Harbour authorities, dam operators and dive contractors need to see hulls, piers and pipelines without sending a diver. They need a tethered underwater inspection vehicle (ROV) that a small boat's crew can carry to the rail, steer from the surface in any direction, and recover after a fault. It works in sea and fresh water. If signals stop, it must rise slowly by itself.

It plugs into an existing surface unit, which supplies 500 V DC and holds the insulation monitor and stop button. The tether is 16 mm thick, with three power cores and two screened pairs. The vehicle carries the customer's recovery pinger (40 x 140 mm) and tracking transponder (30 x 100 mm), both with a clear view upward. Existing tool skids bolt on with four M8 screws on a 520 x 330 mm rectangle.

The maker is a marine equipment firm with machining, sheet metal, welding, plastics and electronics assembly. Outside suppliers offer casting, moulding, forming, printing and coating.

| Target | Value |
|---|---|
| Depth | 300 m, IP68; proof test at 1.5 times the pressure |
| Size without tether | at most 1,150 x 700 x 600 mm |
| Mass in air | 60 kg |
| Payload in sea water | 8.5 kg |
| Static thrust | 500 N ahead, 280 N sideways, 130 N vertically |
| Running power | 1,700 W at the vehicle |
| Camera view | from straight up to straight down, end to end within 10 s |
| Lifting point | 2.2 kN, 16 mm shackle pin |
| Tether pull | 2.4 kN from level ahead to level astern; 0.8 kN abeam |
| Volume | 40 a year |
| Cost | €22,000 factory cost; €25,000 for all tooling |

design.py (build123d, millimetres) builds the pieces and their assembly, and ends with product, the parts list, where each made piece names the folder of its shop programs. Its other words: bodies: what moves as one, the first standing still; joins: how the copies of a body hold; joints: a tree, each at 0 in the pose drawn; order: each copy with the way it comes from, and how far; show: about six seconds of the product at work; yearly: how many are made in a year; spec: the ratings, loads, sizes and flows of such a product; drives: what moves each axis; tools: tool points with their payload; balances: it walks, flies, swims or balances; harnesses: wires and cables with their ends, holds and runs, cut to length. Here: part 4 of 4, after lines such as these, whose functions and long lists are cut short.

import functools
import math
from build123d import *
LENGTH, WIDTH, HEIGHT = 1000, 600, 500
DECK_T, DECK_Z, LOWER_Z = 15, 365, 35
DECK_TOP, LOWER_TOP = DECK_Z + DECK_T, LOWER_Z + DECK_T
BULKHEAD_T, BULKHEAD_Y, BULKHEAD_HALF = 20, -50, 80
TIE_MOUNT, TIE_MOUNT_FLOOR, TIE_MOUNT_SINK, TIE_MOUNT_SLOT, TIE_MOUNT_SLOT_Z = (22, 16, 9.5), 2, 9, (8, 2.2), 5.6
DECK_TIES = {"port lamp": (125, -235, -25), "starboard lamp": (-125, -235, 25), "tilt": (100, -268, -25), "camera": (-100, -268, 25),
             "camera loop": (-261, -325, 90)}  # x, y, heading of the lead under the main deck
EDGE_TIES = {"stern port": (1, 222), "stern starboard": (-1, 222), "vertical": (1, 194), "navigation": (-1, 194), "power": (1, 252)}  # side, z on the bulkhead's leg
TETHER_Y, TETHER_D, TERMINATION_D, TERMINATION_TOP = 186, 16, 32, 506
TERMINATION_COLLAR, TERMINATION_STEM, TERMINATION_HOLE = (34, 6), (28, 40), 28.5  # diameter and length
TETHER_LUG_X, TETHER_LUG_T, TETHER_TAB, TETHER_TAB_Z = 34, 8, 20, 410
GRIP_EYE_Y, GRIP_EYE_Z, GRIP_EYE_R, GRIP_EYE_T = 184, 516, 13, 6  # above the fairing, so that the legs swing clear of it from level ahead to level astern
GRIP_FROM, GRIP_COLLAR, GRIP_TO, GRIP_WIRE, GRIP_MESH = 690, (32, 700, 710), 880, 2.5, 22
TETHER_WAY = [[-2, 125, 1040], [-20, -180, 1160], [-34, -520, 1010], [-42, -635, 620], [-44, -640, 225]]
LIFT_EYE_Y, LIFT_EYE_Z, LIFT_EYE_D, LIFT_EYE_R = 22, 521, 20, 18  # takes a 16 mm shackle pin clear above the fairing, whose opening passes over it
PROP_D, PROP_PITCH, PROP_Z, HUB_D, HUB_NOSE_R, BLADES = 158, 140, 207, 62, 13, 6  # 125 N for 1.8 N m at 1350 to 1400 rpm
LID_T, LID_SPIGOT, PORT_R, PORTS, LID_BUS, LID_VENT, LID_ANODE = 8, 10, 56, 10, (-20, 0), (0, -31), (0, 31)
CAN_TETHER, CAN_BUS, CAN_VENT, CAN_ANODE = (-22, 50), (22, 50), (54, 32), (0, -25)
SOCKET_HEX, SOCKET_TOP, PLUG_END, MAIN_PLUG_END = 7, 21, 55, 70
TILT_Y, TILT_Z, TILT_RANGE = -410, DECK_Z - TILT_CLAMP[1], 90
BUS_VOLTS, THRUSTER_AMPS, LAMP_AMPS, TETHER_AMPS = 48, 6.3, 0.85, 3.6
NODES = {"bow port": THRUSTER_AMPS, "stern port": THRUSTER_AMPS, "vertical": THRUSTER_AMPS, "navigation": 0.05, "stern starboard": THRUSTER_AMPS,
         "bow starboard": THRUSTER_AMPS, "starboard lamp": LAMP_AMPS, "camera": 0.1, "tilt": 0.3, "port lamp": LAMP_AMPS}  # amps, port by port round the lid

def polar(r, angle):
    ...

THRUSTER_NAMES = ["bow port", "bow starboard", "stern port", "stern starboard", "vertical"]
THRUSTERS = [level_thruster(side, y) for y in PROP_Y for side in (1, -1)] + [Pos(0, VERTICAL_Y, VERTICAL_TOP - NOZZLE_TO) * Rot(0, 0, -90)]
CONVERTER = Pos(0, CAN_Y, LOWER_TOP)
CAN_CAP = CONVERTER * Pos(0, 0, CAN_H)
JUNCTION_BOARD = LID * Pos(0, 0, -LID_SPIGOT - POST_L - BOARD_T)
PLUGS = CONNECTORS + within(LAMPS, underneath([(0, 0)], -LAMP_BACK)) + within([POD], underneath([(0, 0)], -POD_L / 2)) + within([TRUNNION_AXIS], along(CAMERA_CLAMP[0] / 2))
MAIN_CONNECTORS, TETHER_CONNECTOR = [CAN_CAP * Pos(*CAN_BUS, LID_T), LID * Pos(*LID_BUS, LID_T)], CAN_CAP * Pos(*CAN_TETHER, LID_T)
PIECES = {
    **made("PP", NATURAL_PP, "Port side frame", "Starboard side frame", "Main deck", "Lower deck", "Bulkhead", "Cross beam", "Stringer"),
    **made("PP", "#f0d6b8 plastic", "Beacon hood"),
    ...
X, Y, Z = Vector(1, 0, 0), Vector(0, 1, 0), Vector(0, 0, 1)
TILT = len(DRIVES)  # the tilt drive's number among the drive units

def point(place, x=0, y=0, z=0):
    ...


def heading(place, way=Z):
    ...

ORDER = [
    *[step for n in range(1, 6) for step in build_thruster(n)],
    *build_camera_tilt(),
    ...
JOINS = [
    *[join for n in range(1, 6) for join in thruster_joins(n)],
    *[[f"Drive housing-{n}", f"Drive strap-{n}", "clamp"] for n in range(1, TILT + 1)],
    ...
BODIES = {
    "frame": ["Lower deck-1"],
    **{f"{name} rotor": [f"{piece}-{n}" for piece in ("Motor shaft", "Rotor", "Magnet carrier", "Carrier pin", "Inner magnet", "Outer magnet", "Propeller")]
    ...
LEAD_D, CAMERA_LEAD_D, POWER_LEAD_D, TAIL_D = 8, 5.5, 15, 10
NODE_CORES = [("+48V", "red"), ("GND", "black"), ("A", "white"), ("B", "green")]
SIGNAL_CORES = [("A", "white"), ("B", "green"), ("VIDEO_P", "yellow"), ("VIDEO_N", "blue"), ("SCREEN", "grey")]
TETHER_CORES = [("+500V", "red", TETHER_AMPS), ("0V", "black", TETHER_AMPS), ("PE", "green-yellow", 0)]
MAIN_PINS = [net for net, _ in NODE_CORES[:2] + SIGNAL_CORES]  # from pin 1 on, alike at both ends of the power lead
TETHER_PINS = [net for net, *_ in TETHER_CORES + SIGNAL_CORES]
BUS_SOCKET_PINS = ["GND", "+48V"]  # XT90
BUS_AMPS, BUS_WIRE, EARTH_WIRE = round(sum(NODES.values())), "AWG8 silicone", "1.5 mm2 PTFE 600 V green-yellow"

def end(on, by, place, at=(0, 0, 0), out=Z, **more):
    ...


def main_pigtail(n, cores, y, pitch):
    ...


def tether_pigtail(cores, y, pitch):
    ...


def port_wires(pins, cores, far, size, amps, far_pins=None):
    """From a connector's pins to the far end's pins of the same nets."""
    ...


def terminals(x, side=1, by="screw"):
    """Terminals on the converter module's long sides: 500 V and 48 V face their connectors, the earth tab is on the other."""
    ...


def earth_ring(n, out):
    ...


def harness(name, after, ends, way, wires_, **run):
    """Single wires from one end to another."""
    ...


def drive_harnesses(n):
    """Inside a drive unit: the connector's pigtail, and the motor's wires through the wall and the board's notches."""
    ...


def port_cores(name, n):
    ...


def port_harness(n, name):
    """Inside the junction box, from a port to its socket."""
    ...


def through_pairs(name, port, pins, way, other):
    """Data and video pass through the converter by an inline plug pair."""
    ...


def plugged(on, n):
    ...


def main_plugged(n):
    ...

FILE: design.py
def tie(name, d):
    """A cable tie under the main deck, or on a mount at an edge of the bulkhead's leg."""
    if name in DECK_TIES:
        x, y, angle = DECK_TIES[name]
        return {"tie": "Main deck-1", "at": [x, y, DECK_Z - d / 2], "along": [*polar(1, angle), 0]}
    side, z = EDGE_TIES[name]
    return {"tie": f"Tie mount-{list(EDGE_TIES).index(name) + 1}", "at": [side * (BULKHEAD_HALF + TIE_MOUNT[2] + d / 2), BULKHEAD_Y, z], "along": list(Y)}


def lead(name, start, finish, way, kind, d, cores):
    """A moulded lead in the water; the names along its way are ties."""
    holds = {step: tie(step, d) for step in way if isinstance(step, str)}
    return {"name": f"{name.capitalize()} lead", "after": f"Lead plug-{len(PLUGS) - 1}", "ends": {"a": start, "b": finish}, "holds": holds, "runs": [["a", *way, "b"]],
            "cables": [{"kind": kind, "d": d, "from": "a", "to": "b", "cores": [[net, str(k), str(k), colour, amps] for k, (net, colour, amps) in enumerate(cores, 1)]}]}


LEAD_WAYS = {  # the far end, then free lengths, points and ties from the junction box on
    **{name: way for k, hand, side in ((1, "port", 1), (2, "starboard", -1)) for name, way in {
        f"bow {hand}": (plugged(f"Bulkhead connector-{k}", k), [160]),
        f"stern {hand}": (plugged(f"Bulkhead connector-{k + 2}", k + 2), [115, f"stern {hand}", 230]),
        f"{hand} lamp": (plugged(f"Lamp-{k}", TILT + PORTS + k), [235, [side * 50, -195, 320], f"{hand} lamp", 300, [side * 225, -280, 340], [side * 258, -300, 265]])}.items()},
    "vertical": (plugged("Bulkhead connector-5", 5), [145, [55, -98, 228], "vertical", 175, [135, 45, 170]]),
    "tilt": (plugged("Bulkhead connector-6", 6), [240, [25, -225, 325], "tilt", 140]),
    "navigation": (plugged("Navigation pod-1", 19), [145, [-55, -98, 228], "navigation", 245, [-125, 100, 140]]),
    "camera": (plugged("Camera-1", 20), [240, [-25, -225, 325], "camera", 195, "camera loop", 265, [-245, -400, 330]]),
}


def node_lead(n, name):
    finish, way = LEAD_WAYS[name]
    cores = [(net, colour, amps) for (net, colour), amps in zip(port_cores(name, n), (NODES[name], NODES[name], 0.05, 0.05))]
    kind, d = ("4x0.25 twisted pair robot cable", CAMERA_LEAD_D) if name == "camera" else ("4x1 twisted pair cable", LEAD_D)
    return lead(name, plugged(f"Bulkhead connector-{TILT + n}", TILT + n), finish, way, kind, d, cores)


SIGNALS = [(net, f"{colour} 0.25 mm2", 0.05) for net, colour in SIGNAL_CORES]
TETHER_AXIS, GRIP_HOLD_Z = Pos(0, TETHER_Y, 0), GRIP_TO - 5
HARNESSES = [
    *[one for n in range(1, TILT + 1) for one in drive_harnesses(n)],
    *[port_harness(n, name) for n, name in enumerate(NODES, 1)],
    harness("Junction feed", "Junction board screw-1",
            {"port": main_pigtail(2, NODE_CORES[:2], 3, 7), "bus": {"board": "Junction board-1", "ref": "J11", "out": [-1, 0, 0], "fitted_in_place": True}},
            [58, point(JUNCTION_BOARD, -31, 5, 24)], port_wires(MAIN_PINS, NODE_CORES[:2], "bus", BUS_WIRE, BUS_AMPS, BUS_SOCKET_PINS)),
    harness("Junction pairs", "Junction board screw-1", {"port": main_pigtail(2, SIGNAL_CORES, -5, 1.5), "data": {"board": "Junction board-1", "ref": "J12"}}, [48],
            port_wires(MAIN_PINS, SIGNAL_CORES, "data", "AWG24 PTFE", 0.05), cover="twisted"),
    harness("Converter input", "Module screw-1", {"port": tether_pigtail(TETHER_CORES[:2], -4, 4), "module": terminals(CAN_TETHER[0])}, [42],
            port_wires(TETHER_PINS, TETHER_CORES[:2], "module", "1.5 mm2 PTFE 600 V", TETHER_AMPS)),
    harness("Converter earth", "Earth screw-1", {"port": tether_pigtail(TETHER_CORES[2:], 0, 4), "cap": earth_ring(1, X)}, [52, point(CAN_CAP, -28, 40, -26)],
            [["PE", f"port.{TETHER_PINS.index('PE') + 1}", "cap.1", EARTH_WIRE]]),
    harness("Can earth", "Earth screw-2", {"can": earth_ring(2, X), "module": terminals(0, -1, "flag 6.3")}, [80, point(CONVERTER, 28, -56, 28)],
            [["PE", "can.1", "module.1", EARTH_WIRE]]),  # long enough to be plugged before the cap goes on
    harness("Converter output", "Module screw-1", {"port": main_pigtail(1, NODE_CORES[:2], -3, 7), "module": terminals(CAN_BUS[0])}, [42],
            port_wires(MAIN_PINS, NODE_CORES[:2], "module", BUS_WIRE, BUS_AMPS)),
    through_pairs("Tether pairs", tether_pigtail(SIGNAL_CORES, 4, 1.5), TETHER_PINS, -X, "Vehicle pairs"),
    through_pairs("Vehicle pairs", main_pigtail(1, SIGNAL_CORES, 5, 1.5), MAIN_PINS, X, "Tether pairs"),
    *[node_lead(n, name) for n, name in enumerate(NODES, 1)],
    lead("power", main_plugged(2), main_plugged(1), [230, [25, -135, 288], "power", 400, [60, 200, 258]],
         "2x10 cable with two twisted pairs and a drain wire", POWER_LEAD_D, [(net, colour, BUS_AMPS) for net, colour in NODE_CORES[:2]] + SIGNALS),
    # The tail's slack lets the termination lift; its plug, which parts the tether from the vehicle, passes the termination's hole
    lead("tail", end("Tether termination-1", "mould", TETHER_AXIS, (0, 0, DECK_TOP - TERMINATION_STEM[1]), -Z),
         end("Tether connector-1", "mould", TETHER_CONNECTOR, (0, 0, PLUG_END), drawn="Tether plug-1"), [225, [-10, 235, 245]],
         "3x1.5 600 V cable with two twisted pairs and a drain wire", TAIL_D, TETHER_CORES + SIGNALS),
    # The tether's first metres: up through the grip, over the bow, and down into the water
    {"name": "Tether", "after": "Bracket nut-6",
     "ends": {"a": end("Tether termination-1", "mould", TETHER_AXIS, (0, 0, TERMINATION_TOP)),
              "b": {"by": "open", "at": TETHER_WAY[-1], "out": [0, 0, 1]}},
     "holds": {"grip": {"by": "Tether grip-1", "at": [0, TETHER_Y, GRIP_HOLD_Z], "along": [0, 0, 1]}},
     "runs": [["a", GRIP_HOLD_Z - TERMINATION_TOP, "grip", 1720, *TETHER_WAY[:-1], "b"]],
     "cables": [{"kind": "3x1.5 600 V yellow cable with two screened pairs and aramid braid", "d": TETHER_D, "from": "a", "to": "b",
                 "cores": [[net, str(k), str(k), colour, amps] for k, (net, colour, amps) in enumerate(TETHER_CORES + SIGNALS, 1)]}]},
]


def thrust(*turns):
    """They are right-handed: a positive turn draws a thruster nozzle first."""
    return {f"{name} propeller": 360 * n for name, n in zip(THRUSTER_NAMES, turns)}


product = {
    "name": "Tethered inspection ROV, 300 m class",
    "yearly": 40,
    "pieces": PIECES,
    "bodies": BODIES,
    "joins": JOINS,
    "joints": [
        *[{"name": f"{name} propeller", "type": "hinge", "on": "frame", "moves": f"{name} rotor", "at": point(place, z=PROP_Z), "axis": list(heading(place))}
          for name, place in zip(THRUSTER_NAMES, THRUSTERS)],
        {"name": "camera tilt", "type": "hinge", "on": "frame", "moves": "camera", "at": [0, TILT_Y, TILT_Z], "axis": [1, 0, 0], "range": [-TILT_RANGE, TILT_RANGE]},
    ],
    "drives": [
        *[{"joint": f"{name} propeller", "by": [f"Stator-{n}", f"Rotor-{n}"], "rated": 1.8, "peak": 2.4, "speed": 1400 * 6} for n, name in enumerate(THRUSTER_NAMES, 1)],
        {"joint": "camera tilt", "by": ["Tilt gearmotor-1", "Gearmotor output-1"], "rated": 2, "peak": 4, "speed": 30},
    ],
    "tools": [{"on": "Lower deck-1", "at": [0, BULKHEAD_Y, LOWER_Z], "payload_kg": 8.5}],  # in sea water, with the ballast off
    "balances": True,  # it swims
    "harnesses": HARNESSES,
    "order": ORDER,
    "show": [
        {"light": True, "seconds": 0.5},
        {"move": {**thrust(0, 0, 0, 0, -4), "camera tilt": TILT_RANGE}, "seconds": 1.5, "steady": True},  # dive, looking down
        {"move": {**thrust(4, 4, -4, -4, -5), "camera tilt": 0}, "seconds": 1.5, "steady": True},  # ahead
        {"move": {**thrust(1, 7, -7, -1, -6), "camera tilt": -TILT_RANGE}, "seconds": 1.5, "steady": True},  # sideways under a hull, looking up
        {"move": {**thrust(-2, 10, -4, -4, -3), "camera tilt": 0}, "seconds": 1.5, "steady": True},  # turn and rise
    ],
    "spec": {
        "grams": 60000,
        "size": [WIDTH, LENGTH, None],
        "volts": 500,
        "watts": 1700,
        "ip": 68,
        "loads": [{"on": "Lift lug-1", "newtons": 2200, "way": [0, 0, 1], "at": [0, LIFT_EYE_Y, LIFT_EYE_Z + LIFT_EYE_D / 2]},  # three times the loaded weight
                  *[{"on": "Tether lug-1", "newtons": 1200, "way": [-0.1, *[round(v, 2) for v in polar(1, 90 - aft)]], "at": [TETHER_LUG_X, GRIP_EYE_Y, GRIP_EYE_Z]}
                    for aft in (90, -90, 35, 0)],  # the same on each of the grip's two legs: level astern, level ahead, as the vehicle hangs, upright
                  {"on": "Tether lug-1", "newtons": 800, "way": [-1, 0, 0], "at": [TETHER_LUG_X, GRIP_EYE_Y, GRIP_EYE_Z]}],  # abeam, on one leg: three times the sway thrust
    },
}
